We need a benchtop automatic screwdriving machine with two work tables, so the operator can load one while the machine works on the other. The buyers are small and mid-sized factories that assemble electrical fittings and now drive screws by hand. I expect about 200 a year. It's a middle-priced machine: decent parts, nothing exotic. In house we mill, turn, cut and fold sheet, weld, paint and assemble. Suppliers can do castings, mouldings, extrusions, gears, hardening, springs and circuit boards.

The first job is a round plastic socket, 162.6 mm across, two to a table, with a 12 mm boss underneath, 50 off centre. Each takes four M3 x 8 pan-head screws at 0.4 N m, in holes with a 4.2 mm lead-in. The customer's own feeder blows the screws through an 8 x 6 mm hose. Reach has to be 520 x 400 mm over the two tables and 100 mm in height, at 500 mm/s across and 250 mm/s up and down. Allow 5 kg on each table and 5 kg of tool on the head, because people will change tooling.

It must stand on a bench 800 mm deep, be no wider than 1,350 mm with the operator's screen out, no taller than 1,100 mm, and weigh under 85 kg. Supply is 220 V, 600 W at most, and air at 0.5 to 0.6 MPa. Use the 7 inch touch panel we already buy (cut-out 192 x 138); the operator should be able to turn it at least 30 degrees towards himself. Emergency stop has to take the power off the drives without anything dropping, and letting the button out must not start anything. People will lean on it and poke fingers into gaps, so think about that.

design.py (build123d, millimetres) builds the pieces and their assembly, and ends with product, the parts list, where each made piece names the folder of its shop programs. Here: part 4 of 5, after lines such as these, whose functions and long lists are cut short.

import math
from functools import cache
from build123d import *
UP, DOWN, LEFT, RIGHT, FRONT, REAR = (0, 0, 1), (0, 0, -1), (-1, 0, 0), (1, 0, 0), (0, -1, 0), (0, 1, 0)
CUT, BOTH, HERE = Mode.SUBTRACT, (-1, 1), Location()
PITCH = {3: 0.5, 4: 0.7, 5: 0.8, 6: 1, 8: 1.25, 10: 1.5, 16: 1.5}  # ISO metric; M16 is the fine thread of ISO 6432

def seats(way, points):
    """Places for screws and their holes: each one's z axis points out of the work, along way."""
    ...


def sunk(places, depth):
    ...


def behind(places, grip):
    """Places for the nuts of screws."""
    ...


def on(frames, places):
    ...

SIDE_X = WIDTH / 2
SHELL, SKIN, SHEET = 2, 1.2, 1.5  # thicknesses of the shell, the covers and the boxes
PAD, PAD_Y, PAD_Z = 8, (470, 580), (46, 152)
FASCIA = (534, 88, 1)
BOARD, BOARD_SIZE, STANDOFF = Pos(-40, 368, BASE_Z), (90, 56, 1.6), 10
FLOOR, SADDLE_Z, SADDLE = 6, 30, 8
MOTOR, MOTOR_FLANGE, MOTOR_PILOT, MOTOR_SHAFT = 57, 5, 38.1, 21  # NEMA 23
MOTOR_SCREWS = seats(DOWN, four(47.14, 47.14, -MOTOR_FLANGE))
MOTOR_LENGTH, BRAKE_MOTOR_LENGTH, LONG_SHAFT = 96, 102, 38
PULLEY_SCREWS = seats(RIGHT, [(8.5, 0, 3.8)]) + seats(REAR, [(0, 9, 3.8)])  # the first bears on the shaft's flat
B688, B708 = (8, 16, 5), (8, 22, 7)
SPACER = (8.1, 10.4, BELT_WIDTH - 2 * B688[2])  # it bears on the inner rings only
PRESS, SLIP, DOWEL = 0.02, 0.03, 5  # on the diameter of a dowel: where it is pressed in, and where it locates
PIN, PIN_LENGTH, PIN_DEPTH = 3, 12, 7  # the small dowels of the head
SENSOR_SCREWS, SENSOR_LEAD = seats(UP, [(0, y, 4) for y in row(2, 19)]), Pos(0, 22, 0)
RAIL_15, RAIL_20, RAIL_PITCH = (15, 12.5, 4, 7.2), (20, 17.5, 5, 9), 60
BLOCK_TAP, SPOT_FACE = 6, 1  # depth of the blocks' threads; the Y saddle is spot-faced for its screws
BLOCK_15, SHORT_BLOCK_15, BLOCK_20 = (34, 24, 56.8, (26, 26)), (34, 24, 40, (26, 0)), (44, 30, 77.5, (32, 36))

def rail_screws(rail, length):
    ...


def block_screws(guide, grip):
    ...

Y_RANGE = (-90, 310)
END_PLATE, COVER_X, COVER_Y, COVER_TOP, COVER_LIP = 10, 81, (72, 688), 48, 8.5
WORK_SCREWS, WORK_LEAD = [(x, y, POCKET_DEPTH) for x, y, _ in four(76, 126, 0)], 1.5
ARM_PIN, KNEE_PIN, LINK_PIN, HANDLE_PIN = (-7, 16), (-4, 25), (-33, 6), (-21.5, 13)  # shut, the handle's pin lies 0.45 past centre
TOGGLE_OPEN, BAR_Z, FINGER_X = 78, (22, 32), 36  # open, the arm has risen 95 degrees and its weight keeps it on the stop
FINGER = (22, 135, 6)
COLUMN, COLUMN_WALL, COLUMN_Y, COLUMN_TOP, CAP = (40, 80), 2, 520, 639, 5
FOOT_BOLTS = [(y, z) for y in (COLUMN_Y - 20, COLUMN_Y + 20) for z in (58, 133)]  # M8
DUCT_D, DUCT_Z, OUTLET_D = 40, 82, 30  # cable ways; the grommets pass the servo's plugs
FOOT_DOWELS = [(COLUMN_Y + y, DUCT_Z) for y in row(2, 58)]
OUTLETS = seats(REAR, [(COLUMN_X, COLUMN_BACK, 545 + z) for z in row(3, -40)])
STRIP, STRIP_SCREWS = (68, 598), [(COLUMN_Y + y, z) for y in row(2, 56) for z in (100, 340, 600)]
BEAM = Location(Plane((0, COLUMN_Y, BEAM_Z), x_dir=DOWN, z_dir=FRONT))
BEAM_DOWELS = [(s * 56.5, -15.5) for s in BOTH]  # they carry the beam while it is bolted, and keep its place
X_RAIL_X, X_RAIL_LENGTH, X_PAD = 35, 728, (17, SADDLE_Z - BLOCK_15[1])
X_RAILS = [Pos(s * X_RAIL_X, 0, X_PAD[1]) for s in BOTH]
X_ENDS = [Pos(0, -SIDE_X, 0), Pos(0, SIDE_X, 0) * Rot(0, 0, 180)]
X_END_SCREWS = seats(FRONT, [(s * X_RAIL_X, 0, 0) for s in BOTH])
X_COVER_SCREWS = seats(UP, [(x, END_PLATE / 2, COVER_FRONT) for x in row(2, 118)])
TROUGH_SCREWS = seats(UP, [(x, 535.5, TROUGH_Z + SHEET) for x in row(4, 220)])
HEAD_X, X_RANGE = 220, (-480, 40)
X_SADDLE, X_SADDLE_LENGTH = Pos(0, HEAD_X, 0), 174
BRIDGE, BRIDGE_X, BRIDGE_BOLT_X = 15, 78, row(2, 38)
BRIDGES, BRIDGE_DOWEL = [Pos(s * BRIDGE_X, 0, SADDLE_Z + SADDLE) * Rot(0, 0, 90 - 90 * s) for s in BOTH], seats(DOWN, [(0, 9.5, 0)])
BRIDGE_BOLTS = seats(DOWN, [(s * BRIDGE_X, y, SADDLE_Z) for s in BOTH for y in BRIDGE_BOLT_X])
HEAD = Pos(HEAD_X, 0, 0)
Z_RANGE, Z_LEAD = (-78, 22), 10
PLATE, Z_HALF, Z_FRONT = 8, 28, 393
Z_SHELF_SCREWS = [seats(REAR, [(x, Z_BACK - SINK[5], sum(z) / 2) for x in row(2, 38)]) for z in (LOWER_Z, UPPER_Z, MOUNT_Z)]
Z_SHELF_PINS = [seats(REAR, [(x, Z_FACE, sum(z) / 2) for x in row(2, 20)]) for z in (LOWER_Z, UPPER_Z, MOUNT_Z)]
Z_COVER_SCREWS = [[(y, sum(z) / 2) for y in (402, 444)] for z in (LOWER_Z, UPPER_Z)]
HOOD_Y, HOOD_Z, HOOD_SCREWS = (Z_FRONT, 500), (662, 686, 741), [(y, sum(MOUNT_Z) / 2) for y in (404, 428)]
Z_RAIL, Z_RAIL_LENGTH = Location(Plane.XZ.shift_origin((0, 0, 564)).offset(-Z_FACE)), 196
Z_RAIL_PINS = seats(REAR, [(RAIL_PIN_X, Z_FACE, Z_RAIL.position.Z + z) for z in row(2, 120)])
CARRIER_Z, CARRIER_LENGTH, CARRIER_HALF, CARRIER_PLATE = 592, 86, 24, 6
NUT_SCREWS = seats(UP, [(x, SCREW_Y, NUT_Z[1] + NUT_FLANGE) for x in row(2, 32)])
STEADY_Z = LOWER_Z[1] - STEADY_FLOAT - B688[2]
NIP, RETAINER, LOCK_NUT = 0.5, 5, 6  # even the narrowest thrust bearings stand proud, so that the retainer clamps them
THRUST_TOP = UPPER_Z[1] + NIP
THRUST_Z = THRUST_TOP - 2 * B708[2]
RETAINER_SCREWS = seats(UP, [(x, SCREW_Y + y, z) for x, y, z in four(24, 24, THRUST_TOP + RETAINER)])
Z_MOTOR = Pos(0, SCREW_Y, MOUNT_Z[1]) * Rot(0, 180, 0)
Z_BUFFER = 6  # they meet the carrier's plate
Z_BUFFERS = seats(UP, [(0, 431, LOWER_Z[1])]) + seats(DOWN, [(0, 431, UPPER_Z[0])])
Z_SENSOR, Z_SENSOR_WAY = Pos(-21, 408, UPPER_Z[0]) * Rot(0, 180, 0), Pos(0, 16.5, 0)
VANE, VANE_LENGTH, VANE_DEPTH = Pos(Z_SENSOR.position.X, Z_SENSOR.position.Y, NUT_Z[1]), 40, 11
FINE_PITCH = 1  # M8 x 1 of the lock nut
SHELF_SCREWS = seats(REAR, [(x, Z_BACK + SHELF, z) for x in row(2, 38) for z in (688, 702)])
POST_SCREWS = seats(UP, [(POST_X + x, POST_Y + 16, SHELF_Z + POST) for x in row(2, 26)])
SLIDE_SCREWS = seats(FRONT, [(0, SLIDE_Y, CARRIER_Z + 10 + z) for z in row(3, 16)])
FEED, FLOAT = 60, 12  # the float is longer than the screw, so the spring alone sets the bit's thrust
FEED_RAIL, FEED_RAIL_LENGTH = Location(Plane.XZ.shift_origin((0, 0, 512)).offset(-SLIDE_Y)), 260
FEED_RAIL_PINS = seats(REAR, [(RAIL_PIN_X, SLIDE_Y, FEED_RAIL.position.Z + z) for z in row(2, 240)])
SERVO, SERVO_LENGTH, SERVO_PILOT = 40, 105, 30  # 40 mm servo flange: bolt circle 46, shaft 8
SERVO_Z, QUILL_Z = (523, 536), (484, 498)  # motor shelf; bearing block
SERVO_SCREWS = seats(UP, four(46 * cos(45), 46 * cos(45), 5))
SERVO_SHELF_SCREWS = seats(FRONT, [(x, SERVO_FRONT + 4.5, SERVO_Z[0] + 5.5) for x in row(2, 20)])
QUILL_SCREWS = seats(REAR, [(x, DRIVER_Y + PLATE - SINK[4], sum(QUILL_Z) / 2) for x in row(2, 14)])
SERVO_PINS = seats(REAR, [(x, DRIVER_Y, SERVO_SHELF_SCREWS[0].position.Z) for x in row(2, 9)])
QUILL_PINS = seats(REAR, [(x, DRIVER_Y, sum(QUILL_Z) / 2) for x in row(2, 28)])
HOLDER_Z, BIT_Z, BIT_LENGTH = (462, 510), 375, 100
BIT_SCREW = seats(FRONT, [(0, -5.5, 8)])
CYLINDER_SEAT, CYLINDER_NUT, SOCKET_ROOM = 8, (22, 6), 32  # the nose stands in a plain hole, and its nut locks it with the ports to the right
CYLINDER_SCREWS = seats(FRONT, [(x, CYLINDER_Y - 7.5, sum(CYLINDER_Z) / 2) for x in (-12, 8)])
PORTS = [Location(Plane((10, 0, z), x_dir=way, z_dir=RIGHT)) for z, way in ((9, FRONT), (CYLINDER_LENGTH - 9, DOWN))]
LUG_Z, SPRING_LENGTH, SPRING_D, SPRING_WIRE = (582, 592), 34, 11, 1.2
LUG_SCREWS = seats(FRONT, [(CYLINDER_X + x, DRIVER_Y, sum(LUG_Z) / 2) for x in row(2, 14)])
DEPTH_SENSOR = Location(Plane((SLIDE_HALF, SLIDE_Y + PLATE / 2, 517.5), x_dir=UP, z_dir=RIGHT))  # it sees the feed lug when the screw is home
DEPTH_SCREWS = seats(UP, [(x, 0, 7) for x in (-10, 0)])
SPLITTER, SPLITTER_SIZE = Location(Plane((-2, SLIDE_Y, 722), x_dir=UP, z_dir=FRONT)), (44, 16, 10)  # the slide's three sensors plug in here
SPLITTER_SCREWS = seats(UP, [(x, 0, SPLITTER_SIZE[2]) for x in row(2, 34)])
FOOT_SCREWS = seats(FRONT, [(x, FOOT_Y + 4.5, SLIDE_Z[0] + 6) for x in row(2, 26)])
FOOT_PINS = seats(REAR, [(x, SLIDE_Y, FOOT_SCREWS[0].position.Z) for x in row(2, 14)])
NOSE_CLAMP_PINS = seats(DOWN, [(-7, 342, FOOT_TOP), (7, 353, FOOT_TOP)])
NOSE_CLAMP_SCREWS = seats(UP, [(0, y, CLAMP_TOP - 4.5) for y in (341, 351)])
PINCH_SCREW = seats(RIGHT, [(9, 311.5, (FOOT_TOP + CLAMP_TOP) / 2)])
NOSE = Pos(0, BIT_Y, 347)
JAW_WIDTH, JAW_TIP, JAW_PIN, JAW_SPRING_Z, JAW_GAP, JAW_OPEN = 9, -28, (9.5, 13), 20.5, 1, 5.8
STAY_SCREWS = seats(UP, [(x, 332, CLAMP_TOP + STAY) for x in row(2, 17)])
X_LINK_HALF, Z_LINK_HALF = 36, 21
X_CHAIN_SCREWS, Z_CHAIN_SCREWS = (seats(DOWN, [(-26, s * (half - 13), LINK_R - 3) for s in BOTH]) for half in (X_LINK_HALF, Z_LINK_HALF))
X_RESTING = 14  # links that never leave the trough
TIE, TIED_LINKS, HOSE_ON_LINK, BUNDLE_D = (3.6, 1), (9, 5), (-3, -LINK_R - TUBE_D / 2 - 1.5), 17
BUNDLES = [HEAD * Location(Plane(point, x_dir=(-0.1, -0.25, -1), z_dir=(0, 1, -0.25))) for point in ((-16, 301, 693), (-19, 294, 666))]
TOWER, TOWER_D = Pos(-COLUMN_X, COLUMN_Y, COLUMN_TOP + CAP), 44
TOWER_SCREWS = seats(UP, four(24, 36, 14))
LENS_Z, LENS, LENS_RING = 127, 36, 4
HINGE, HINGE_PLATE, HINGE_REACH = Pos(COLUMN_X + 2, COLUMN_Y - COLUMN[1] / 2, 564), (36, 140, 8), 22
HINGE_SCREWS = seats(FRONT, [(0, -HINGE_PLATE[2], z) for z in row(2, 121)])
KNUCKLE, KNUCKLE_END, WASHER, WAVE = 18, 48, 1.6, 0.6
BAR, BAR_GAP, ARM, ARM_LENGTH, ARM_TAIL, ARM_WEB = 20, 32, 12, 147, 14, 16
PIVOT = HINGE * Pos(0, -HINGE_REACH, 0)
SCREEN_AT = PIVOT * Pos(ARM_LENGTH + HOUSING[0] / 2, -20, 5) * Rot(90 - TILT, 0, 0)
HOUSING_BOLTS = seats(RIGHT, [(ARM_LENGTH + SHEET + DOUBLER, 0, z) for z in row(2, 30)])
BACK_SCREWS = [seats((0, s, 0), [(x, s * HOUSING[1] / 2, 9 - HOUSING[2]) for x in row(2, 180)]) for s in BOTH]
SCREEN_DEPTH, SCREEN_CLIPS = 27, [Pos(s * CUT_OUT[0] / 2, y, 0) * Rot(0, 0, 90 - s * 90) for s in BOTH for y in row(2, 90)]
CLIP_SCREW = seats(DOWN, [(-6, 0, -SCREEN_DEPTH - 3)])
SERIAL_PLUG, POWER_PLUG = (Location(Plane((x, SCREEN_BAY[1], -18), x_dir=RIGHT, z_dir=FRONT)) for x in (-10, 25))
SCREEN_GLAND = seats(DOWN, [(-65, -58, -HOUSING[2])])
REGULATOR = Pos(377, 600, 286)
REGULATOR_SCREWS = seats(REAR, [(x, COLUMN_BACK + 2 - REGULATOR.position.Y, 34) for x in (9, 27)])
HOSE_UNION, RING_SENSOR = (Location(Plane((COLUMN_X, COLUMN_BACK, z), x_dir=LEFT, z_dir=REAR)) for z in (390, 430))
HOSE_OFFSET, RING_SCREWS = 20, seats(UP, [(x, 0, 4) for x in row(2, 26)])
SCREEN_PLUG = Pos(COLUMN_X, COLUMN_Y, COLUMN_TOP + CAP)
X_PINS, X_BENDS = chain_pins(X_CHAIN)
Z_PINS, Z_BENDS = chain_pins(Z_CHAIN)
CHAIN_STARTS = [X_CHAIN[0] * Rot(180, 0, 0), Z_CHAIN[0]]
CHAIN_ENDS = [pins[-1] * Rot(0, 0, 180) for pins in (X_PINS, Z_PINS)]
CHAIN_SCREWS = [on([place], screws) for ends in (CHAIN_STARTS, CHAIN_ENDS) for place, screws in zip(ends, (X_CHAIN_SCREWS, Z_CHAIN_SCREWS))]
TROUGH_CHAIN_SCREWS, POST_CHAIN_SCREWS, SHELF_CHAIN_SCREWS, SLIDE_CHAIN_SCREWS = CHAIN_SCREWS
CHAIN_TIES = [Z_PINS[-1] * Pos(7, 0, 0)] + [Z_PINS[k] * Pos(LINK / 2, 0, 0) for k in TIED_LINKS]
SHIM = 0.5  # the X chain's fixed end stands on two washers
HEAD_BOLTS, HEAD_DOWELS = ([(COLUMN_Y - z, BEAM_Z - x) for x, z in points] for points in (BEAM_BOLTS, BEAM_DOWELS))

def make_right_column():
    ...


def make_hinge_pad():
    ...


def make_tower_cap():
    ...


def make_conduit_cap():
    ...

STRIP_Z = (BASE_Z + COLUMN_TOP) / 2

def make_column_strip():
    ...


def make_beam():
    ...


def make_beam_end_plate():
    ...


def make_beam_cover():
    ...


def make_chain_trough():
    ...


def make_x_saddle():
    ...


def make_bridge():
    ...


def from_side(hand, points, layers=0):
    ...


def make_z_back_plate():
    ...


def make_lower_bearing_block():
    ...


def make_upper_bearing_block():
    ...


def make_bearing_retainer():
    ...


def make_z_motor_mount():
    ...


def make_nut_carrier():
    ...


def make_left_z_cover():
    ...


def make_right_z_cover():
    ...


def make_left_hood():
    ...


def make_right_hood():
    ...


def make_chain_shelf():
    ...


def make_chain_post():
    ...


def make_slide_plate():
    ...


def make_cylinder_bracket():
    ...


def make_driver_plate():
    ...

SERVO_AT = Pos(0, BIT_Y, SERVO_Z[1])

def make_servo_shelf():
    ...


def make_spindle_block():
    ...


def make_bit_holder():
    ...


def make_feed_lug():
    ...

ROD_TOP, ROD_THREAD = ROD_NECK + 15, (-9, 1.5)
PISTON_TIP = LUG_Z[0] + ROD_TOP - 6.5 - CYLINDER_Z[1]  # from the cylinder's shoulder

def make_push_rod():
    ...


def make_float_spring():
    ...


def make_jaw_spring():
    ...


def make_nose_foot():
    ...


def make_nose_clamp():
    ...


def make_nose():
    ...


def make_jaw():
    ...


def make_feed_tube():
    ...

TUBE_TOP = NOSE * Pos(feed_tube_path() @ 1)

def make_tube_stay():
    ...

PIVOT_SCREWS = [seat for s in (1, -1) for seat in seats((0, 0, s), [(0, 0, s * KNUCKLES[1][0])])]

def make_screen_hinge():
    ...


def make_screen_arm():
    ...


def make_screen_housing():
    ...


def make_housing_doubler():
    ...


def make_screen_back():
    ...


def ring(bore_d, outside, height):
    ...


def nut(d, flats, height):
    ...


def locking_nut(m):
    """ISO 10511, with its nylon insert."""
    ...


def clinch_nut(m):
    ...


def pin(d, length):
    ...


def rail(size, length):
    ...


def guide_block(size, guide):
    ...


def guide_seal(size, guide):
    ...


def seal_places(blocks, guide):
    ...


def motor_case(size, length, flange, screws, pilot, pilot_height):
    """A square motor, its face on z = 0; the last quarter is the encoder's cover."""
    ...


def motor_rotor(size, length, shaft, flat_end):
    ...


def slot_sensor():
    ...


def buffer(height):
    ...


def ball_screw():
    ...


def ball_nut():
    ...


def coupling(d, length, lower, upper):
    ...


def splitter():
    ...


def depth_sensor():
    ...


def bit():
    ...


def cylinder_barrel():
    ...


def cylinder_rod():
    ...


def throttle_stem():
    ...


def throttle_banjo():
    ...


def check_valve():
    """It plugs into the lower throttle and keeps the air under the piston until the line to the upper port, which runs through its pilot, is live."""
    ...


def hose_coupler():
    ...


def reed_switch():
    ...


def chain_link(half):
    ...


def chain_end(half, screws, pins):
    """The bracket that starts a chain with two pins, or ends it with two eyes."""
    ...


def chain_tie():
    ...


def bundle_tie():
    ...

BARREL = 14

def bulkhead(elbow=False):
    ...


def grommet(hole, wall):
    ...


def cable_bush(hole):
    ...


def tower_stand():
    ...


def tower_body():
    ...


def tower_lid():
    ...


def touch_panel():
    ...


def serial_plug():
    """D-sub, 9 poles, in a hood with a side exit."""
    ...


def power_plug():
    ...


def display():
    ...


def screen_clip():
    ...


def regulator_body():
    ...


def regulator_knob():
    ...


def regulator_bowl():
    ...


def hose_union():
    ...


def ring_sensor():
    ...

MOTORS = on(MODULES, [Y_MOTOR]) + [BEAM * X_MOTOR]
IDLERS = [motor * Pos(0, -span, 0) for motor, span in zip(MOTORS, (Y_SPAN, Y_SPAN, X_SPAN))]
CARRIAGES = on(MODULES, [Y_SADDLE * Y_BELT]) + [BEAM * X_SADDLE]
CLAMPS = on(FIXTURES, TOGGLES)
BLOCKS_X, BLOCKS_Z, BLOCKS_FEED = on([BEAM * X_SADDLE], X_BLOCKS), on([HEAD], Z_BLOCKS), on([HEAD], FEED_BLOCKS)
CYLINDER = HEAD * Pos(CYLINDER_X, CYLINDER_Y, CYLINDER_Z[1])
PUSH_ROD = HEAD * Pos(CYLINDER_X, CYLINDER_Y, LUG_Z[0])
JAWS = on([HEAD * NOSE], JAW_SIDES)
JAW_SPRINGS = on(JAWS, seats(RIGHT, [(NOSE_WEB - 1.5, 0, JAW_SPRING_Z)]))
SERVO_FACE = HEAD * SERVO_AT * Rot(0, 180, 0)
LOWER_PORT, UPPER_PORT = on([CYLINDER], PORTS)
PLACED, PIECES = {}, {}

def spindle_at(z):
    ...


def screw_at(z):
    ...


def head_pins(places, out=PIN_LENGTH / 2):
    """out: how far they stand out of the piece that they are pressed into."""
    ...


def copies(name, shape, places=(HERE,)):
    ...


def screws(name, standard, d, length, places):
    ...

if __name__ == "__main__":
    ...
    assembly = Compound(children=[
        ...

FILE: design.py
        *copies("Right column", make_right_column()),  # Right column
        *copies("Hinge pad", make_hinge_pad(), [HINGE]),  # Hinge pad
        *copies("Tower cap", make_tower_cap(), [TOWER]),  # Tower cap
        *copies("Conduit cap", make_conduit_cap(), [SCREEN_PLUG]),  # Conduit cap
        *copies("Column dowel", pin(DOWEL, 12), [seat for s in BOTH for seat in seats((s, 0, 0), [(s * (SIDE_X - SHELL - PAD), y, z) for y, z in FOOT_DOWELS])]),  # Column dowel
        *screws("Column screw", "ISO4762", 8, 12, [seat for s in BOTH for seat in seats((s, 0, 0), [(s * (SIDE_X + COLUMN_WALL), y, z) for y, z in FOOT_BOLTS])]),  # Column screw
        *screws("Beam screw", "ISO4762", 6, 25, [seat for s in BOTH for seat in seats((s, 0, 0), [(s * (SIDE_X + COLUMN_WALL), y, z) for y, z in HEAD_BOLTS])]),  # Beam screw
        *copies("Column strip", make_column_strip(), [Pos(s * (SIDE_X + COLUMN[0]), COLUMN_Y, STRIP_Z) * Rot(0, 0, 90 - 90 * s) for s in BOTH]),  # Column strip
        *screws("Strip screw", "ISO7380", 3, 4, [seat for s in BOTH for seat in seats((s, 0, 0), [(s * (SIDE_X + COLUMN[0] + SKIN), y, z) for y, z in STRIP_SCREWS])]),  # Strip screw
        *copies("Duct bush", cable_bush(DUCT_D), [seat for s in BOTH for seat in seats((-s, 0, 0), [(s * (SIDE_X - SHELL - PAD), COLUMN_Y, DUCT_Z)])]),  # Duct bush
        *copies("Grommet", grommet(OUTLET_D, COLUMN_WALL), OUTLETS),  # Grommet
        *copies("Beam", make_beam(), [BEAM]),  # Beam
        *copies("Beam end plate", make_beam_end_plate(), on([BEAM], X_ENDS)),  # Beam end plate
        *copies("Beam dowel", pin(DOWEL, 16), on(on([BEAM], X_ENDS), seats(FRONT, [(x, END_PLATE, z) for x, z in BEAM_DOWELS]))),  # Beam dowel
        *screws("Beam end screw", "ISO10642", 4, 20, on(on([BEAM], X_ENDS), X_END_SCREWS)),  # Beam end screw
        *copies("X rail", rail(RAIL_15, X_RAIL_LENGTH), on([BEAM], X_RAILS)),  # X rail
        *screws("X rail screw", "ISO4762", 4, 14, on(on([BEAM], X_RAILS), rail_screws(RAIL_15, X_RAIL_LENGTH))),  # X rail screw
        *copies("X block", guide_block(RAIL_15, BLOCK_15), BLOCKS_X),  # X block
        *copies("X wiper", guide_seal(RAIL_15, BLOCK_15), seal_places(BLOCKS_X, BLOCK_15)),  # X wiper
        *copies("X saddle", make_x_saddle(), [BEAM * X_SADDLE]),  # X saddle
        *screws("X block screw", "ISO4762", 4, 12, on(BLOCKS_X, block_screws(BLOCK_15, SADDLE))),  # X block screw
        *copies("Beam cover", make_beam_cover(), [BEAM]),  # Beam cover
        *screws("Beam cover screw", "ISO7380", 3, 8, on(on([BEAM], X_ENDS), X_COVER_SCREWS)),  # Beam cover screw
        *copies("Bridge", make_bridge(), on([BEAM * X_SADDLE], BRIDGES)),  # Bridge
        *copies("Bridge dowel", pin(DOWEL, 30), sunk(on(PLACED["Bridge"], BRIDGE_DOWEL), BRIDGE / 2 + 15)),  # Bridge dowel
        *screws("Bridge screw", "ISO4762", 5, 30, on([BEAM * X_SADDLE], BRIDGE_BOLTS)),  # Bridge screw

        *copies("Chain trough", make_chain_trough()),  # Chain trough
        *screws("Trough screw", "ISO7380", 3, 6, TROUGH_SCREWS),  # Trough screw
        *copies("Trough nut", clinch_nut(3), behind(TROUGH_CHAIN_SCREWS, 3 + SHIM + SHEET)),  # Trough nut
        # Z module
        *copies("Z back plate", make_z_back_plate(), [HEAD]),  # Z back plate
        *copies("Z plate pin", pin(PIN, PIN_LENGTH), head_pins(Z_RAIL_PINS, PIN_LENGTH - PLATE) + head_pins(sum(Z_SHELF_PINS, []))),  # Z plate pin
        *copies("Z rail", rail(RAIL_15, Z_RAIL_LENGTH), [HEAD * Z_RAIL]),  # Z rail
        *screws("Z rail screw", "ISO4762", 4, 14, on([HEAD * Z_RAIL], rail_screws(RAIL_15, Z_RAIL_LENGTH))),  # Z rail screw
        *copies("Z block", guide_block(RAIL_15, SHORT_BLOCK_15), BLOCKS_Z),  # Z block
        *copies("Z wiper", guide_seal(RAIL_15, SHORT_BLOCK_15), seal_places(BLOCKS_Z, SHORT_BLOCK_15)),  # Z wiper
        *copies("Nut carrier", make_nut_carrier(), [HEAD]),  # Nut carrier
        *screws("Z block screw", "ISO4762", 4, 10, on(BLOCKS_Z, block_screws(SHORT_BLOCK_15, CARRIER_PLATE))),  # Z block screw
        *copies("Ball screw", ball_screw(), [screw_at(0)]),  # Ball screw
        *copies("Ball nut", ball_nut(), [screw_at(0)]),  # Ball nut
        *screws("Ball nut screw", "ISO4762", 4, 16, on([HEAD], NUT_SCREWS)),  # Ball nut screw
        *copies("Lower bearing block", make_lower_bearing_block(), [HEAD]),  # Lower bearing block
        *copies("Upper bearing block", make_upper_bearing_block(), [HEAD]),  # Upper bearing block
        *copies("Z motor mount", make_z_motor_mount(), [HEAD]),  # Z motor mount
        *screws("Z plate screw", "ISO4762", 5, 12, on([HEAD], sum(Z_SHELF_SCREWS, []))),  # Z plate screw
        *copies("Z buffer", buffer(Z_BUFFER), on([HEAD], Z_BUFFERS)),  # Z buffer
        *copies("Steady inner ring", ring(8, 10.6, 5), [screw_at(STEADY_Z)]),  # Steady inner ring
        *copies("Steady outer ring", ring(11, 16, 5), [screw_at(STEADY_Z)]),  # Steady outer ring
        *copies("Thrust inner ring", ring(8, 13.2, 7), [screw_at(THRUST_Z + k * B708[2]) for k in (0, 1)]),  # Thrust inner ring
        *copies("Thrust outer ring", ring(15.2, 22, 7), [screw_at(THRUST_Z + k * B708[2]) for k in (0, 1)]),  # Thrust outer ring
        *copies("Bearing retainer", make_bearing_retainer(), [HEAD]),  # Bearing retainer
        *screws("Retainer screw", "ISO4762", 3, 10, on([HEAD], RETAINER_SCREWS)),  # Retainer screw
        *copies("Lock nut", nut(8, 14, LOCK_NUT), [screw_at(THRUST_TOP)]),  # Lock nut
        *copies("Z coupling", coupling(20, 23, 6, 8), [screw_at(THRUST_TOP + LOCK_NUT + 0.4)]),  # Z coupling
        *copies("Z motor", motor_case(MOTOR, BRAKE_MOTOR_LENGTH, MOTOR_FLANGE, MOTOR_SCREWS, MOTOR_PILOT, 1.6), [HEAD * Z_MOTOR]),  # Z motor
        *copies("Z rotor", motor_rotor(MOTOR, BRAKE_MOTOR_LENGTH, MOTOR_SHAFT, MOTOR_SHAFT), [HEAD * Z_MOTOR]),  # Z rotor
        *copies("Z home sensor", slot_sensor(), [HEAD * Z_SENSOR]),  # Z home sensor
        *screws("Z sensor screw", "ISO7380", 3, 8, on([HEAD * Z_SENSOR], SENSOR_SCREWS)),  # Z sensor screw
        *copies("Vane", pin(PIN, VANE_LENGTH), sunk([HEAD * VANE], VANE_DEPTH)),  # Vane
        *copies("Left Z cover", make_left_z_cover(), [HEAD]),  # Left Z cover
        *copies("Right Z cover", make_right_z_cover(), [HEAD]),  # Right Z cover
        *screws("Z cover screw", "ISO7380", 3, 6, on([HEAD], [seat for s in BOTH for seat in from_side(s, sum(Z_COVER_SCREWS, []), 1)])),  # Z cover screw
        *copies("Chain shelf", make_chain_shelf(), [HEAD]),  # Chain shelf
        *screws("Chain shelf screw", "ISO7380", 4, 10, on([HEAD], SHELF_SCREWS)),  # Chain shelf screw
        *copies("Chain post", make_chain_post(), [HEAD]),  # Chain post
        *screws("Chain post screw", "ISO7380", 4, 8, on([HEAD], POST_SCREWS)),  # Chain post screw
        *copies("Left hood", make_left_hood(), [HEAD]),  # Left hood
        *copies("Right hood", make_right_hood(), [HEAD]),  # Right hood
        *copies("Hood washer", ring(3.2, 7, SKIN), on([HEAD], from_side(-1, HOOD_SCREWS) + from_side(1, HOOD_SCREWS))),  # Hood washer
        *screws("Hood screw", "ISO7380", 3, 8, on([HEAD], from_side(-1, HOOD_SCREWS, 2) + from_side(1, HOOD_SCREWS, 2))),  # Hood screw
        # Slide, driver and nose
        *copies("Slide plate", make_slide_plate(), [HEAD]),  # Slide plate
        *copies("Slide pin", pin(PIN, PIN_LENGTH), head_pins(FEED_RAIL_PINS, PIN_LENGTH - PLATE) + head_pins(FOOT_PINS)),  # Slide pin
        *screws("Slide screw", "ISO10642", 5, 16, on([HEAD], SLIDE_SCREWS)),  # Slide screw
        *copies("Feed rail", rail(RAIL_15, FEED_RAIL_LENGTH), [HEAD * FEED_RAIL]),  # Feed rail
        *screws("Feed rail screw", "ISO4762", 4, 14, on([HEAD * FEED_RAIL], rail_screws(RAIL_15, FEED_RAIL_LENGTH))),  # Feed rail screw
        *copies("Feed block", guide_block(RAIL_15, BLOCK_15), BLOCKS_FEED),  # Feed block
        *copies("Feed wiper", guide_seal(RAIL_15, BLOCK_15), seal_places(BLOCKS_FEED, BLOCK_15)),  # Feed wiper
        *copies("Driver plate", make_driver_plate(), [HEAD]),  # Driver plate
        *copies("Driver pin", pin(PIN, PIN_LENGTH), head_pins(QUILL_PINS + SERVO_PINS)),  # Driver pin
        *screws("Feed block screw", "ISO10642", 4, 12, on(BLOCKS_FEED, block_screws(BLOCK_15, PLATE))),  # Feed block screw
        *copies("Spindle block", make_spindle_block(), [HEAD]),  # Spindle block
        *screws("Spindle block screw", "ISO4762", 4, 12, on([HEAD], QUILL_SCREWS)),  # Spindle block screw
        *copies("Spindle inner ring", ring(8, 10.6, 5), [spindle_at(QUILL_Z[0]), spindle_at(QUILL_Z[0] + B688[2])]),  # Spindle inner ring
        *copies("Spindle outer ring", ring(11, 16, 5), [spindle_at(QUILL_Z[0]), spindle_at(QUILL_Z[0] + B688[2])]),  # Spindle outer ring
        *copies("Bit holder", make_bit_holder(), [spindle_at(HOLDER_Z[0])]),  # Bit holder
        *copies("Spindle coupling", coupling(19, 22, 8, 8), [spindle_at(QUILL_Z[0] + 2 * B688[2] + SPACER[2])]),  # Spindle coupling
        *copies("Bit", bit(), [spindle_at(BIT_Z)]),  # Bit
        *screws("Bit screw", "ISO4026", 4, 4, on([spindle_at(HOLDER_Z[0])], BIT_SCREW)),  # Bit screw
        *copies("Servo shelf", make_servo_shelf(), [HEAD]),  # Servo shelf
        *screws("Servo shelf screw", "ISO4762", 4, 45, on([HEAD], SERVO_SHELF_SCREWS)),  # Servo shelf screw
        *copies("Servo motor", motor_case(SERVO, SERVO_LENGTH, 5, SERVO_SCREWS, SERVO_PILOT, 2.5), [SERVO_FACE]),  # Servo motor
        *copies("Servo rotor", motor_rotor(SERVO, SERVO_LENGTH, 25, 25), [SERVO_FACE]),  # Servo rotor
        *screws("Servo screw", "ISO4762", 4, 12, on([HEAD * SERVO_AT], SERVO_SCREWS)),  # Servo screw
        *copies("Feed lug", make_feed_lug(), [HEAD]),  # Feed lug
        *screws("Feed lug screw", "ISO4762", 3, 16, on([HEAD], LUG_SCREWS)),  # Feed lug screw
        *copies("Push rod", make_push_rod(), [PUSH_ROD]),  # Push rod
        *copies("Float spring", make_float_spring(), sunk([PUSH_ROD], LUG_Z[0] - LUG_Z[1])),  # Float spring
        *copies("Push rod nut", locking_nut(6), behind([PUSH_ROD], 0)),  # Push rod nut
        *copies("Piston rod nut", nut(6, 10, 3), sunk([PUSH_ROD], -ROD_TOP)),  # Piston rod nut
        *copies("Cylinder bracket", make_cylinder_bracket(), [HEAD]),  # Cylinder bracket
        *screws("Cylinder bracket screw", "ISO4762", 4, 25, on([HEAD], CYLINDER_SCREWS)),  # Cylinder bracket screw
        *copies("Cylinder", cylinder_barrel(), [CYLINDER]),  # Cylinder
        *copies("Cylinder nut", nut(16, *CYLINDER_NUT), sunk([CYLINDER], CYLINDER_SEAT + CYLINDER_NUT[1])),  # Cylinder nut
        *copies("Piston rod", cylinder_rod(), [CYLINDER]),  # Piston rod
        *copies("Throttle", throttle_stem(), on([CYLINDER], PORTS)),  # Throttle
        *copies("Throttle banjo", throttle_banjo(), on([CYLINDER], PORTS)),  # Throttle banjo
        *copies("Check valve", check_valve(), [LOWER_PORT]),  # Check valve
        *copies("Reed switch", reed_switch(), sunk([CYLINDER], -36) + sunk([CYLINDER], -36 - FEED + 2)),  # Reed switch
        *copies("Depth sensor", depth_sensor(), [HEAD * DEPTH_SENSOR]),  # Depth sensor
        *screws("Depth sensor screw", "ISO4762", 3, 12, on([HEAD * DEPTH_SENSOR], DEPTH_SCREWS)),  # Depth sensor screw
        *copies("Sensor splitter", splitter(), [HEAD * SPLITTER]),  # Sensor splitter
        *screws("Splitter screw", "ISO7380", 3, 16, on([HEAD * SPLITTER], SPLITTER_SCREWS)),  # Splitter screw
        *copies("Nose foot", make_nose_foot(), [HEAD]),  # Nose foot
        *copies("Nose foot pin", pin(PIN, PIN_LENGTH), head_pins(NOSE_CLAMP_PINS)),  # Nose foot pin
        *screws("Nose foot screw", "ISO4762", 4, 45, on([HEAD], FOOT_SCREWS)),  # Nose foot screw
        *copies("Nose clamp", make_nose_clamp(), [HEAD]),  # Nose clamp
        *screws("Nose clamp screw", "ISO4762", 4, 25, on([HEAD], NOSE_CLAMP_SCREWS)),  # Nose clamp screw
        *screws("Pinch screw", "ISO4762", 3, 20, on([HEAD], PINCH_SCREW)),  # Pinch screw
        *copies("Nose", make_nose(), [HEAD * NOSE]),  # Nose
        *copies("Jaw", make_jaw(), JAWS),  # Jaw
        *copies("Jaw pin", pin(2.5, 16), on(JAWS, seats(REAR, [(JAW_PIN[0], -8, JAW_PIN[1])]))),  # Jaw pin
        *copies("Jaw spring", make_jaw_spring(), JAW_SPRINGS),  # Jaw spring
        *copies("Feed tube", make_feed_tube(), [HEAD * NOSE]),  # Feed tube
        *copies("Tube stay", make_tube_stay(), [HEAD]),  # Tube stay
        *screws("Tube stay screw", "ISO7380", 3, 6, on([HEAD], STAY_SCREWS)),  # Tube stay screw
        *copies("Hose coupler", hose_coupler(), [HEAD * TUBE_TOP]),  # Hose coupler
        # Cable chains
        *copies("Chain start", chain_end(X_LINK_HALF, X_CHAIN_SCREWS, pins=True), CHAIN_STARTS[:1]),  # Chain start
        *copies("Chain link", chain_link(X_LINK_HALF), X_PINS[:-1]),  # Chain link
        *copies("Chain end", chain_end(X_LINK_HALF, X_CHAIN_SCREWS, pins=False), CHAIN_ENDS[:1]),  # Chain end
        *copies("Z chain start", chain_end(Z_LINK_HALF, Z_CHAIN_SCREWS, pins=True), CHAIN_STARTS[1:]),  # Z chain start
        *copies("Z chain link", chain_link(Z_LINK_HALF), Z_PINS[:-1]),  # Z chain link
        *copies("Z chain end", chain_end(Z_LINK_HALF, Z_CHAIN_SCREWS, pins=False), CHAIN_ENDS[1:]),  # Z chain end
        *copies("Chain washer", ring(3.2, 7, SHIM), sunk(TROUGH_CHAIN_SCREWS, 3 + SHIM)),  # Chain washer
        *screws("Chain screw", "ISO7380", 3, 8, sum(CHAIN_SCREWS, [])),  # Chain screw
        *copies("Chain tie", chain_tie(), CHAIN_TIES),  # Chain tie
        *copies("Bundle tie", bundle_tie(), BUNDLES),  # Bundle tie
        # Signal tower, screen and air unit
        *copies("Tower stand", tower_stand(), [TOWER]),  # Tower stand
        *screws("Tower screw", "ISO7380", 4, 20, on([TOWER], TOWER_SCREWS)),  # Tower screw
        *copies("Tower body", tower_body(), [TOWER]),  # Tower body
        *copies("Green lens", ring(TOWER_D - 4, TOWER_D, LENS), sunk([TOWER], -LENS_Z)),  # Green lens
        *copies("Amber lens", ring(TOWER_D - 4, TOWER_D, LENS), sunk([TOWER], -LENS_Z - LENS - LENS_RING)),  # Amber lens
        *copies("Red lens", ring(TOWER_D - 4, TOWER_D, LENS), sunk([TOWER], -LENS_Z - 2 * (LENS + LENS_RING))),  # Red lens
        *copies("Lens ring", ring(10, TOWER_D, LENS_RING), [TOWER * Pos(0, 0, LENS_Z + LENS + k * (LENS + LENS_RING)) for k in (0, 1)]),  # Lens ring
        *copies("Tower lid", tower_lid(), sunk([TOWER], -LENS_Z - 3 * LENS - 2 * LENS_RING)),  # Tower lid
        *copies("Screen hinge", make_screen_hinge(), [HINGE]),  # Screen hinge
        *screws("Hinge screw", "ISO10642", 5, 16, on([HINGE], HINGE_SCREWS)),  # Hinge screw
        *copies("Screen arm", make_screen_arm(), [PIVOT]),  # Screen arm
        *copies("Friction washer", ring(6.4, 12, WASHER), [PIVOT * Pos(0, 0, z) for z in (BAR_GAP / 2 - WASHER, -BAR_GAP / 2)]),  # Friction washer
        *copies("Wave washer", ring(6.4, 12, 0.5), [PIVOT * Pos(0, 0, s * (BAR_GAP / 2 + BAR + WAVE / 2) - 0.25) for s in BOTH]),  # Wave washer
        *screws("Pivot screw", "ISO4762", 6, 35, on([PIVOT], PIVOT_SCREWS)),  # Pivot screw
        *copies("Screen housing", make_screen_housing(), [SCREEN_AT]),  # Screen housing
        *copies("Housing doubler", make_housing_doubler(), [SCREEN_AT]),  # Housing doubler
        *screws("Housing screw", "ISO4762", 5, 16, on([PIVOT], HOUSING_BOLTS)),  # Housing screw
        *copies("Touch panel", touch_panel(), [SCREEN_AT]),  # Touch panel
        *copies("Display", display(), [SCREEN_AT]),  # Display
        *copies("Serial plug", serial_plug(), [SCREEN_AT * SERIAL_PLUG]),  # Serial plug
        *copies("Power plug", power_plug(), [SCREEN_AT * POWER_PLUG]),  # Power plug
        *copies("Screen clip", screen_clip(), on([SCREEN_AT], SCREEN_CLIPS)),  # Screen clip
        *screws("Clip screw", "ISO7380", 3, 8, on(on([SCREEN_AT], SCREEN_CLIPS), CLIP_SCREW)),  # Clip screw
        *copies("Screen back", make_screen_back(), [SCREEN_AT]),  # Screen back
        *screws("Screen back screw", "ISO7380", 3, 5, on([SCREEN_AT], sum(BACK_SCREWS, []))),  # Screen back screw
        *copies("Screen back nut", clinch_nut(3), behind(PLACED["Screen back screw"], 2 * SHEET)),  # Screen back nut
        *copies("Screen grommet", grommet(20.5, SHEET), on([SCREEN_AT], SCREEN_GLAND)),  # Screen grommet
        *copies("Screen plug", bulkhead(elbow=True), [SCREEN_PLUG]),  # Screen plug
        *copies("Regulator", regulator_body(), [REGULATOR]),  # Regulator
        *copies("Regulator knob", regulator_knob(), [REGULATOR]),  # Regulator knob
        *copies("Filter bowl", regulator_bowl(), [REGULATOR]),  # Filter bowl
        *screws("Regulator screw", "ISO7380", 4, 5, on([REGULATOR], REGULATOR_SCREWS)),  # Regulator screw
        *copies("Hose union", hose_union(), [HOSE_UNION]),  # Hose union
        *screws("Union screw", "ISO7380", 4, 6, sunk([HOSE_UNION], -3)),  # Union screw
        *copies("Ring sensor", ring_sensor(), [RING_SENSOR]),  # Ring sensor
        *screws("Ring sensor screw", "ISO7380", 3, 6, on([RING_SENSOR], RING_SCREWS)),  # Ring sensor screw
    ])

    # ==================================================================== pieces
    PAINT, ALUMINIUM, MILD, SHEET_STEEL = "#d9dcd4 paint", "aluminium 6061-T6", "mild steel S235", "steel DC01"

    def made(material, finish, *names, **more):
        for name in names:
            PIECES[name] = {"folder": name.lower().replace(" ", "_"), "material": material, "finish": finish, **more}

    def bought(what, **parts):
        """parts: Piece_name=(finish, grams[, threads]); the parts of one unit share its name."""
        for name, (finish, grams, *threads) in parts.items():
            PIECES[name.replace("_", " ")] = {"bought": what, "finish": finish, "grams": grams, **({"threads": threads[0]} if threads else {})}

    def standard(what, *names):
        PIECES.update({name: {"bought": what} for name in names})

    def point(place, x=0, y=0, z=0):
        return [round(v, 3) for v in (place * Pos(x, y, z)).position]

    def way(place, x=0, y=0, z=1):
        return [round(v, 5) for v in (place * Pos(x, y, z)).position - place.position]

    def thread(places, d, depth, male=False, pitch=None):
        return [{"male": male, "d": d, "pitch": pitch or PITCH[d], "from": point(place), "to": point(place, z=-depth)} for place in places]

    def stud(d, z0, z1, pitch=None):
        return thread([Pos(0, 0, z1)], d, z1 - z0, True, pitch)

    made(SHEET_STEEL, PAINT, "Right side", "Left side", "Front panel", "Rear panel", "Left deck", "Middle deck", "Right deck", "Column strip",
         "Left Z cover", "Right Z cover", "Left hood", "Right hood", "Screen housing", "Screen back", "Chain trough")
    made(MILD, "black paint", "Chain shelf", "Chain post", "Tube stay")
    made(SHEET_STEEL, "zinc steel", "Flag")
    made(MILD, PAINT, "Front tube", "Rear tube", "Bed pad", "Column pad", "Foot pad", "Left column", "Right column", "Hinge pad", "Tower cap", "Conduit cap")
    made("aluminium 5052-H32", "aluminium", "Electrical plate")
    made(MILD, PAINT, "Housing doubler")
    made(MILD, "zinc steel", "Idler slide", "Bearing retainer")
    made("structural steel S355", PAINT, "Y cover", "Beam cover")
    made("stainless steel 304", "stainless steel", "Button plate", "Feed tube")
    made("aluminium 6063-T6", PAINT, "Y bed", "Beam")
    made(ALUMINIUM, PAINT, "Y end plate", "Beam end plate", "Z back plate", "Bridge")
    made(ALUMINIUM, "aluminium", "Pulley bracket", "Belt clamp", "Clamp plate", "Y saddle", "Table riser", "Table", "Toggle riser", "Finger", "X saddle", "Nut carrier",
        "Lower bearing block",
         "Upper bearing block", "Z motor mount", "Slide plate", "Driver plate", "Spindle block", "Servo shelf", "Feed lug", "Cylinder bracket", "Nose foot",
         "Screen hinge", "Screen arm")
    made(ALUMINIUM, "black anodised", "Nose clamp")
    made("phenolic laminate", "#e2801f plastic", "Nest")
    made("steel C45", "blackened steel", "Idler post")
    made("stainless steel 303", "stainless steel", "Push rod", "Bearing spacer")
    made("alloy steel 42CrMo4", "steel", "Bit holder")
    made("tool steel O1", "steel", "Nose", "Jaw")
    made("spring steel", "steel", "Float spring", "Jaw spring")
    made("FR4", "green", "Interface board")
    PIECES["Push rod"]["threads"] = stud(6, *ROD_THREAD)

    BLACK, WHITE, GREY, STEEL = "black plastic", "#f0f0ee plastic", "grey plastic", "steel"
    standard("BEARING 688", "Idler inner ring", "Idler outer ring", "Steady inner ring", "Steady outer ring", "Spindle inner ring", "Spindle outer ring",
        "Outboard inner ring", "Outboard outer ring")
    standard("ISO7089 M4", "Post washer", "Idler washer")
    standard("ISO7089 M3", "Chain washer")
    standard("ISO7040 M6", "Push rod nut")
    standard("ISO10511 M4", "Fan nut")
    standard("ISO4035 M6", "Piston rod nut")
    standard("CLINCH M3", "Button plate nut", "Inlet nut", "Trough nut", "Screen back nut")
    standard("CLINCH M4", "Flange nut", "Earth nut")
    standard("ISO4032 M5", "Spindle nut")
    standard("ISO2338 3x12", "Z plate pin", "Slide pin", "Driver pin", "Nose foot pin")
    standard("ISO2338 3x40", "Vane")
    standard("ISO2338 5x12", "Column dowel", "Dowel")
    standard("ISO2338 5x16", "Beam dowel")
    standard("ISO2338 5x30", "Bridge dowel")
    standard("NYLON M6", "Friction washer")
    standard("DIN137 M6", "Wave washer")
    PIECES["Work screw"]["prop"] = True
    PIECES["Button plate screw"]["finish"] = "stainless steel"
    bought("spacer washer 3.2 x 7 x 1.2", Hood_washer=(STEEL, 0.3))
    bought("bearing lock nut M8 x 1 with brass-tipped set screw", Lock_nut=(STEEL, 5, thread([Pos(0, 0, LOCK_NUT)], 8, LOCK_NUT, pitch=FINE_PITCH)))
    bought("spring pin ISO 8752 2.5 x 16", Jaw_pin=(STEEL, 0.5))
    bought("angular contact ball bearing 708A, 8 x 22 x 7, sealed", Thrust_inner_ring=(STEEL, 4), Thrust_outer_ring=(STEEL, 9))
    bought("linear guide HGH20CA, rail 574 with two blocks", Y_rail=(STEEL, 1240), Y_block=(STEEL, 280, thread(block_screws(BLOCK_20, 0), 5, BLOCK_TAP)),
        Y_wiper=("green plastic", 8))
    bought("linear guide EGH15CA, rail 728 with two blocks", X_rail=(STEEL, 880), X_block=(STEEL, 140, thread(block_screws(BLOCK_15, 0), 4, BLOCK_TAP)),
        X_wiper=("green plastic", 5))
    bought("linear guide EGH15SA, rail 196 with two blocks", Z_rail=(STEEL, 235), Z_block=(STEEL, 85, thread(block_screws(SHORT_BLOCK_15, 0), 4, BLOCK_TAP)),
        Z_wiper=("green plastic", 5))
    bought("linear guide EGH15CA, rail 260 with two blocks", Feed_rail=(STEEL, 315), Feed_block=(STEEL, 140, thread(block_screws(BLOCK_15, 0), 4, BLOCK_TAP)),
        Feed_wiper=("green plastic", 5))
    bought("closed-loop stepper motor NEMA 23, 2 N m, 48 V 4 A, 1000-line encoder, shaft 8 x 38", Axis_motor=("black paint", 850), Axis_rotor=(STEEL, 257))
    bought("closed-loop stepper motor NEMA 23, 1.2 N m, 48 V 3 A, 1000-line encoder, spring-applied brake 24 V 5 W", Z_motor=("black paint", 850),
        Z_rotor=(STEEL, 220))
    bought("AC servo motor 40 mm, 220 V 150 W, 0.48 N m, 3000 rpm, 17-bit encoder, shaft seal", Servo_motor=("black paint", 470), Servo_rotor=(STEEL, 130))
    bought("rolled ball screw 12 x 10, C7, machined ends, flanged nut with wipers",
        Ball_screw=(STEEL, 185, stud(8, THRUST_TOP - 1.5, THRUST_TOP + LOCK_NUT, FINE_PITCH)), Ball_nut=(STEEL, 95))
    bought("flexible clamp coupling 20 x 23, bores 6 and 8, 2 N m", Z_coupling=("aluminium", 16))
    bought("flexible clamp coupling 19 x 22, bores 8 and 8, 2.1 N m", Spindle_coupling=("aluminium", 13))
    bought("timing pulley HTD 3M, 24 teeth, bore 8", Pulley=("aluminium", 21, thread(sunk(PULLEY_SCREWS[:1], -0.5) + PULLEY_SCREWS[1:], 4, 5)))
    bought("toothed idler HTD 3M, 24 teeth, bored 16 for its bearings", Idler=("aluminium", 9))
    bought("endless timing belt HTD 3M-1080, 15 wide, steel cords", Y_belt=("black rubber", 38))
    bought("endless timing belt HTD 3M-1389, 15 wide, steel cords", X_belt=("black rubber", 49))
    bought("slotted optical sensor 24 V, 5 mm gap", Home_sensor=(BLACK, 3))
    PIECES["Z home sensor"] = PIECES["Home sensor"]
    bought("sensor splitter 24 V, three M8 sockets on one cable", Sensor_splitter=(BLACK, 12))
    bought("flat inductive proximity sensor 24 V, 3 mm on all metals", Depth_sensor=("#6b4a2a plastic", 4))
    bought("ring proximity sensor 24 V, bore 10", Ring_sensor=(BLACK, 14))
    bought("polyurethane buffer 10 x 15 with M4 stud", Buffer=("black rubber", 2, stud(4, -4, 0)))
    bought("polyurethane buffer 10 x 6 with M4 stud", Z_buffer=("black rubber", 1, stud(4, -4, 0)))
    bought("polyethylene glide 12 x 8 with M4 stud", Glide_pad=(WHITE, 1.4, stud(4, -6, 0)))
    bought("pen cylinder ISO 6432, bore 16, stroke 60, through rod with stroke-setting nut",
           Cylinder=("aluminium", 95, stud(16, -15, 0) + thread(PORTS, 5, 5)), Piston_rod=("stainless steel", 85, stud(6, PISTON_TIP, -15.2)))
    bought("mounting nut M16 x 1.5 for pen cylinders, 22 across flats",
           Cylinder_nut=("zinc steel", 10, thread([Pos(0, 0, CYLINDER_NUT[1])], 16, CYLINDER_NUT[1])))
    bought("one-way throttle valve M5 for 4 mm tube", Throttle=("chrome", 6, stud(5, -4, 0)), Throttle_banjo=(BLACK, 2))
    bought("pilot-operated check valve, plug-in, for 4 mm tube", Check_valve=(BLACK, 9))
    bought("reed sensor 24 V with spring clip", Reed_switch=(BLACK, 3))
    PIECES["Reed switch"]["flexible"] = True
    bought("screwdriver bit PH1, 4 x 100", Bit=(STEEL, 8.5))
    CHAIN = "#17161c plastic"
    bought("cable chain 15 x 60, pitch 32, snap-open, with end brackets", Chain_link=(CHAIN, 13), Chain_start=(CHAIN, 11), Chain_end=(CHAIN, 11))
    bought("cable chain 15 x 30, pitch 32, snap-open, with end brackets", Z_chain_link=(CHAIN, 10), Z_chain_start=(CHAIN, 8), Z_chain_end=(CHAIN, 8))
    bought("nylon cable tie 3.6 x 200", Chain_tie=(BLACK, 0.6))
    bought("nylon cable tie 3.6 x 100", Bundle_tie=(BLACK, 0.3))
    bought("horizontal toggle clamp, 900 N, opening 95 degrees", Toggle_base=("zinc steel", 32), Toggle_link=("zinc steel", 8), Toggle_handle=("zinc steel", 22),
        Toggle_arm=("zinc steel", 28), Toggle_grip=("#c8141e plastic", 4))
    bought("neoprene-tipped pressure spindle M5 x 38", Pressure_spindle=("black rubber", 5, stud(5, 8 - BAR_Z[1], FINGER[2] - 0.5)))
    bought("workpiece: round four-way socket", Socket_housing=("#0e0e14 plastic", 110, thread(sunk(seats(UP, WORK_SCREWS), WORK_LEAD), 3, 9.5 - WORK_LEAD)),
        Socket_insert=("#4a5b7c plastic", 12))
    PIECES["Socket housing"]["prop"] = PIECES["Socket insert"]["prop"] = True
    bought("rubber machine foot 40 x 35, M10 stud", Foot=("black rubber", 65, stud(10, 0, 14)))
    barrel = stud(22, -BARREL, -1, 1.5)
    bought("push button 22 mm, green", Start_bezel=("chrome", 14, barrel), Start_button=("#0c9a3e plastic", 3))
    bought("push button 22 mm, yellow", Reset_bezel=("chrome", 14, barrel), Reset_button=("#e5b90f plastic", 3))
    bought("emergency stop button 22 mm, twist to release", Stop_bezel=("chrome", 14, barrel), Stop_button=("#dc1e46 plastic", 16))
    bought("contact block with M22 nut, two contacts, 24 V 3 A", Contact_block=(GREY, 40, thread([Pos(0, 0, -FASCIA[2] - SHELL)], 22, BARREL - 1, pitch=1.5)))
    bought("legend plate for a 22 mm button", Legend_holder=(BLACK, 1), Legend_card=(WHITE, 0.3))
    bought("fan 60 x 25, 24 V 2 W", Fan=(BLACK, 50))
    bought("wire fan guard 60", Fan_guard=("chrome", 8))
    bought("mains inlet IEC C14, 250 V 6 A, with fuse, switch and filter", Mains_inlet=(BLACK, 90))
    bought("panel socket GX16, 6 poles, for the screw feeder", Feeder_socket=("chrome", 16, stud(16, -12, 0)))
    bought("bulkhead push-in fitting M16 for 8 mm tube", Blow_outlet=("chrome", 16, stud(16, -12, 0)))
    bought("bulkhead push-in elbow M16 for 8 mm tube", Air_elbow=(BLACK, 14, stud(16, -12, 0)))
    bought("bulkhead lock nut M16 x 1.5", Bulkhead_nut=("chrome", 3.5, thread([Pos(0, 0, 4)], 16, 4)))
    bought("power supply 220 V to 48 V, 350 W", Motor_supply=("aluminium", 760))
    bought("power supply 220 V to 24 V, 75 W", Logic_supply=("aluminium", 300))
    bought("servo amplifier 220 V 200 W, torque mode", Servo_amplifier=("dark grey plastic", 750))
    bought("closed-loop stepper driver 48 V 6 A", Stepper_driver=("black paint", 260))
    bought("valve block: dump, feed and blow solenoid valves 24 V 2.5 W, with pressure switch", Valve_block=("aluminium", 520))
    bought("top-hat rail EN 60715, 35 x 7.5 x 210", DIN_rail=("zinc steel", 72))
    bought("top-hat rail EN 60715, 35 x 7.5 x 172", Mains_rail=("zinc steel", 59))
    bought("PLC 24 V, 24 inputs, 24 transistor outputs, four pulse axes", PLC=("dark grey plastic", 700))
    bought("circuit breaker, two poles, 6 A", Breaker=(WHITE, 200))
    bought("safety relay 24 V, two channels, monitored manual reset, feedback loop and signal contact", Safety_relay=("yellow plastic", 180))
    bought("contactor 9 A, coil 24 V, with mirror contact", Contactor=(GREY, 200))
    bought("terminal strip, 16 ways, six of them an earth bar", Terminal_strip=(GREY, 130))
    bought("nylon standoff M3 x 10, male and female", Standoff=(WHITE, 0.3, stud(3, -4, 0) + thread([Pos(0, 0, STANDOFF)], 3, 7)))
    bought("ring terminal M4 for the earth wire", Earth_lug=("brass", 1))
    bought("nylon cable bush for an 8.5 hole", Cable_bush=(BLACK, 0.3))
    bought("nylon cable bush for a 40 hole", Duct_bush=(BLACK, 1.5))
    bought("serrated lock washer DIN 6798 A, M4", Earth_washer=("zinc steel", 0.14))
    bought("rubber grommet for a 30 hole", Grommet=("black rubber", 2.5))
    bought("rubber grommet for a 20 hole, thin wall", Screen_grommet=("black rubber", 1.5))
    bought("angled panel plug M16, 6 poles, for the screen's conduit", Screen_plug=(BLACK, 14, stud(16, -12, 0)))
    bought("folding stand for a signal tower", Tower_stand=(WHITE, 70, stud(16, 78, 86)))
    bought("signal tower 24 V 4 W, three LED tiers and buzzer", Tower_body=(WHITE, 35, thread([Pos(0, 0, 86)], 16, 8)), Green_lens=("#4fbe1e plastic", 14),
        Amber_lens=("#e8bd10 plastic", 14), Red_lens=("#cd1e32 plastic", 14),
           Lens_ring=(WHITE, 7), Tower_lid=(WHITE, 10))
    bought("touch screen 7 inch, 24 V 6 W", Touch_panel=("#57506a plastic", 560, thread(sunk(on(SCREEN_CLIPS, CLIP_SCREW), 3), 3, 7)),
        Display=("#aeb0c6 plastic", 40))
    bought("panel clip of the touch screen", Screen_clip=("zinc steel", 8))
    bought("D-sub plug, 9 poles, side exit", Serial_plug=(GREY, 14))
    bought("plug-in terminal 24 V, 3 poles", Power_plug=("green plastic", 4))
    bought("air filter-regulator G1/4, 0.05 to 0.85 MPa, with bracket and fittings", Regulator=("black paint", 150), Regulator_knob=("chrome", 12),
        Filter_bowl=("#c5d2c2 plastic", 16))
    bought("union for an 8 x 6 screw hose, with bracket", Hose_union=("aluminium", 8))
    bought("push-in coupler 8 mm, full bore, 1 MPa", Hose_coupler=("chrome", 14))
    for name in ("Foot", "Buffer", "Z buffer", "Grommet", "Screen grommet", "X belt", "Y belt", "Pressure spindle"):
        PIECES[name]["material"] = "rubber"
    for name in ("Chain link", "Chain start", "Chain end", "Z chain link", "Z chain start", "Z chain end"):
        PIECES[name]["material"] = "PA6-GF30"

    # ==================================================================== bodies and joints
    def share(k, n, *names):
        """The k-th of n equal shares of each name's copies."""
        return [f"{name}-{i + 1}" for name in names for i in range(k * len(PLACED[name]) // n, (k + 1) * len(PLACED[name]) // n)]

    def every(*names):
        return share(0, 1, *names)

    def place_of(copy):
        name, _, number = copy.rpartition("-")
        return PLACED[name][int(number) - 1]

    def pairs(first, second, how):
        """Joins each copy of first to its own share of second."""
        return [[a, b, how] for k, a in enumerate(every(first)) for b in share(k, len(PLACED[first]), second)]

    def joint(name, kind, parent, child, place, axis=UP, span=None, **more):
        return {"name": name, "type": kind, "on": parent, "moves": child, "at": point(place), "axis": way(place, *axis),
            **({"range": list(span)} if span else {}), **more}

    BELT_AXES, BELT_BODIES, BELTS = ("Y1", "Y2", "X"), ("table 1", "table 2", "X carriage"), every("Y belt", "X belt")
    ON_BELT = ("Belt clamp", "Clamp plate", "Clamp plate screw", "Belt clamp screw", "Flag", "Flag screw", "Glide pad")
    bodies, joints, loops = {"frame": []}, [], []

    for k, (axis, body) in enumerate(zip(BELT_AXES, BELT_BODIES)):
        bodies[body] = share(k, 3, *ON_BELT)
        bodies[f"{axis} rotor"] = share(k, 3, "Axis rotor", "Pulley", "Pulley screw", "Outboard inner ring")
        bodies[f"{axis} idler"] = share(k, 3, "Idler", "Idler outer ring")
        joints += [joint(axis, "slide", "frame", body, CARRIAGES[k], REAR, X_RANGE if axis == "X" else Y_RANGE),
                   joint(f"{axis} motor", "hinge", "frame", f"{axis} rotor", MOTORS[k]), joint(f"{axis} idler", "hinge", "frame", f"{axis} idler", IDLERS[k])]
    for k in (0, 1):
        bodies[BELT_BODIES[k]] += share(k, 2, "Y block", "Y wiper", "Y saddle", "Y block screw", "Table riser", "Table", "Table screw", "Riser screw", "Dowel", "Nest",
            "Nest screw", "Toggle riser", "Toggle base",
                                        "Front toggle screw", "Rear toggle screw", "Socket housing", "Socket insert", "Work screw")
    bodies["X carriage"] += every("X block", "X wiper", "X saddle", "X block screw", "Bridge", "Bridge dowel", "Bridge screw", "Z back plate", "Z rail",
        "Z rail screw", "Lower bearing block", "Upper bearing block",
                                  "Z motor mount", "Z plate screw", "Steady outer ring", "Thrust outer ring", "Bearing retainer", "Retainer screw", "Z motor",
                                  "Z home sensor", "Z sensor screw", "Z plate pin", "Z buffer", "Left Z cover", "Right Z cover",
                                  "Z cover screw", "Chain shelf", "Chain shelf screw", "Chain post", "Chain post screw", "Left hood", "Right hood",
                                  "Hood washer", "Hood screw")
    bodies["X carriage"] += share(3, 4, "Motor screw", "Earth lug", "Earth washer", "Earth screw") + ["Cable bush-4", "Z chain start-1", "Chain end-1"]
    bodies["X carriage"] += share(1, 4, "Chain screw") + share(2, 4, "Chain screw")
    bodies["Z screw"] = every("Ball screw", "Steady inner ring", "Thrust inner ring", "Lock nut", "Z coupling", "Z rotor")
    bodies["Z slide"] = every("Z block", "Z wiper", "Nut carrier", "Z block screw", "Ball nut", "Ball nut screw", "Slide plate", "Slide screw", "Feed rail",
        "Feed rail screw", "Cylinder bracket",
                              "Cylinder bracket screw", "Cylinder", "Cylinder nut", "Throttle", "Throttle banjo", "Reed switch", "Depth sensor", "Depth sensor screw",
                              "Nose foot", "Nose foot screw", "Nose clamp", "Nose clamp screw", "Pinch screw",
                              "Nose", "Jaw pin", "Jaw spring", "Feed tube", "Tube stay", "Tube stay screw", "Hose coupler", "Vane", "Slide pin", "Nose foot pin",
                              "Check valve", "Sensor splitter", "Splitter screw", "Z chain end", "Bundle tie") + ["Chain tie-1"] + share(3, 4, "Chain screw")
    bodies["piston"] = every("Piston rod", "Push rod", "Push rod nut", "Piston rod nut", "Float spring")
    bodies["driver"] = every("Feed block", "Feed wiper", "Driver plate", "Feed block screw", "Spindle block", "Spindle block screw", "Spindle outer ring",
        "Servo shelf", "Servo shelf screw",
                             "Servo motor", "Servo screw", "Feed lug", "Feed lug screw", "Driver pin")
    bodies["spindle"] = every("Spindle inner ring", "Bit holder", "Spindle coupling", "Bit", "Bit screw", "Servo rotor") + ["Bearing spacer-4"]
    bodies["screen"] = every("Screen arm", "Screen housing", "Housing doubler", "Housing screw", "Touch panel", "Display", "Screen clip", "Clip screw",
        "Screen back", "Screen back screw", "Screen back nut", "Screen grommet", "Serial plug", "Power plug")
    gap = HINGE_REACH - HINGE_PLATE[2]  # the arm's tail, or its back, meets the hinge plate
    swing = [math.degrees(math.atan2(ARM / 2, ARM_TAIL) - math.asin(gap / math.hypot(ARM_TAIL, ARM / 2))),
             math.degrees(math.atan2(gap, HINGE_PLATE[0] / 2) - math.asin(ARM / 2 / math.hypot(gap, HINGE_PLATE[0] / 2)))]
    joints += [joint("Z", "slide", "X carriage", "Z slide", screw_at(CARRIER_Z), UP, Z_RANGE),
               joint("Z motor", "hinge", "X carriage", "Z screw", screw_at(THRUST_Z)),
               joint("feed", "slide", "Z slide", "piston", CYLINDER, UP, (-FEED, 0)),
               joint("float", "slide", "piston", "driver", PUSH_ROD, UP, (0, FLOAT)),
               joint("spindle", "hinge", "driver", "spindle", spindle_at(QUILL_Z[0]), DOWN),
               joint("screen", "hinge", "frame", "screen", PIVOT, UP, swing, holds_by=["Wave washer-1", "Screen arm-1"])]
    for k, jaw in enumerate(JAWS, 1):
        bodies[f"jaw {k}"] = [f"Jaw-{k}"]
        joints.append(joint(f"jaw {k}", "hinge", "Z slide", f"jaw {k}", jaw * Pos(JAW_PIN[0], 0, JAW_PIN[1]), FRONT, (0, JAW_OPEN)))
    for k, clamp in enumerate(CLAMPS):
        name, table = f"clamp {k + 1}", BELT_BODIES[k // 2]
        arm, knee, link, handle = (clamp * Pos(x, 0, z) for x, z in (ARM_PIN, KNEE_PIN, LINK_PIN, HANDLE_PIN))
        bodies[f"{name} link"] = share(k, 4, "Toggle link")
        bodies[f"{name} handle"] = share(k, 4, "Toggle handle", "Toggle grip")
        bodies[f"{name} arm"] = share(k, 4, "Toggle arm", "Finger", "Finger screw", "Pressure spindle", "Spindle nut")
        joints += [joint(name, "hinge", table, f"{name} link", link, FRONT, (0, TOGGLE_OPEN), holds_by=share(k, 4, "Toggle link", "Toggle base")),
                   joint(f"{name} handle", "hinge", f"{name} link", f"{name} handle", handle, FRONT),
                   joint(f"{name} arm", "hinge", table, f"{name} arm", arm, FRONT)]
        loops.append({"between": [f"{name} handle", f"{name} arm"], "at": point(knee), "axis": way(knee, *FRONT)})
    CHAIN_BODIES = {}
    for axis, pins, bends, first, name, parent, end in (("X", X_PINS, X_BENDS, X_RESTING, "Chain link", "frame", "X carriage"),
        ("Z", Z_PINS, Z_BENDS, 0, "Z chain link", "X carriage", "Z slide")):
        CHAIN_BODIES[axis] = [parent] * first + [f"{axis} chain {k}" for k in range(first, len(pins) - 1)]
        for k in range(first, len(pins) - 1):
            link = CHAIN_BODIES[axis][k]
            bodies[link] = [f"{name}-{k + 1}"]
            joints.append(joint(link, "hinge", parent, link, pins[k], FRONT, (-bends[k] - 6 * (k > first), 40 - bends[k]), limp=True))
            parent = link
        loops.append({"between": [parent, end], "at": point(pins[-1]), "axis": way(pins[-1], *FRONT)})
    for tie, k in zip(every("Chain tie")[1:], TIED_LINKS):
        bodies[CHAIN_BODIES["Z"][k]].append(tie)

    # MIG seams on the shell and the columns, TIG in the screen housing; retaining compound on the feed tube
    joins = [[side, other, "weld"] for side in ("Left side-1", "Right side-1") for other in ("Front panel-1", "Rear panel-1", "Front tube-1")]
    joins += [[side, other, "weld"] for k, side in enumerate(("Left side-1", "Right side-1")) for other in share(k, 2, "Column pad", "Foot pad")]
    joins += pairs("Rear tube", "Column pad", "weld") + pairs("Left column", "Tower cap", "weld") + pairs("Right column", "Conduit cap", "weld")
    joins += pairs("Right column", "Hinge pad", "weld") + pairs("Screen housing", "Housing doubler", "weld")
    joins += [[tube, pad, "weld"] for k, tube in enumerate(every("Front tube", "Rear tube")) for pad in share(k, 2, "Bed pad")]
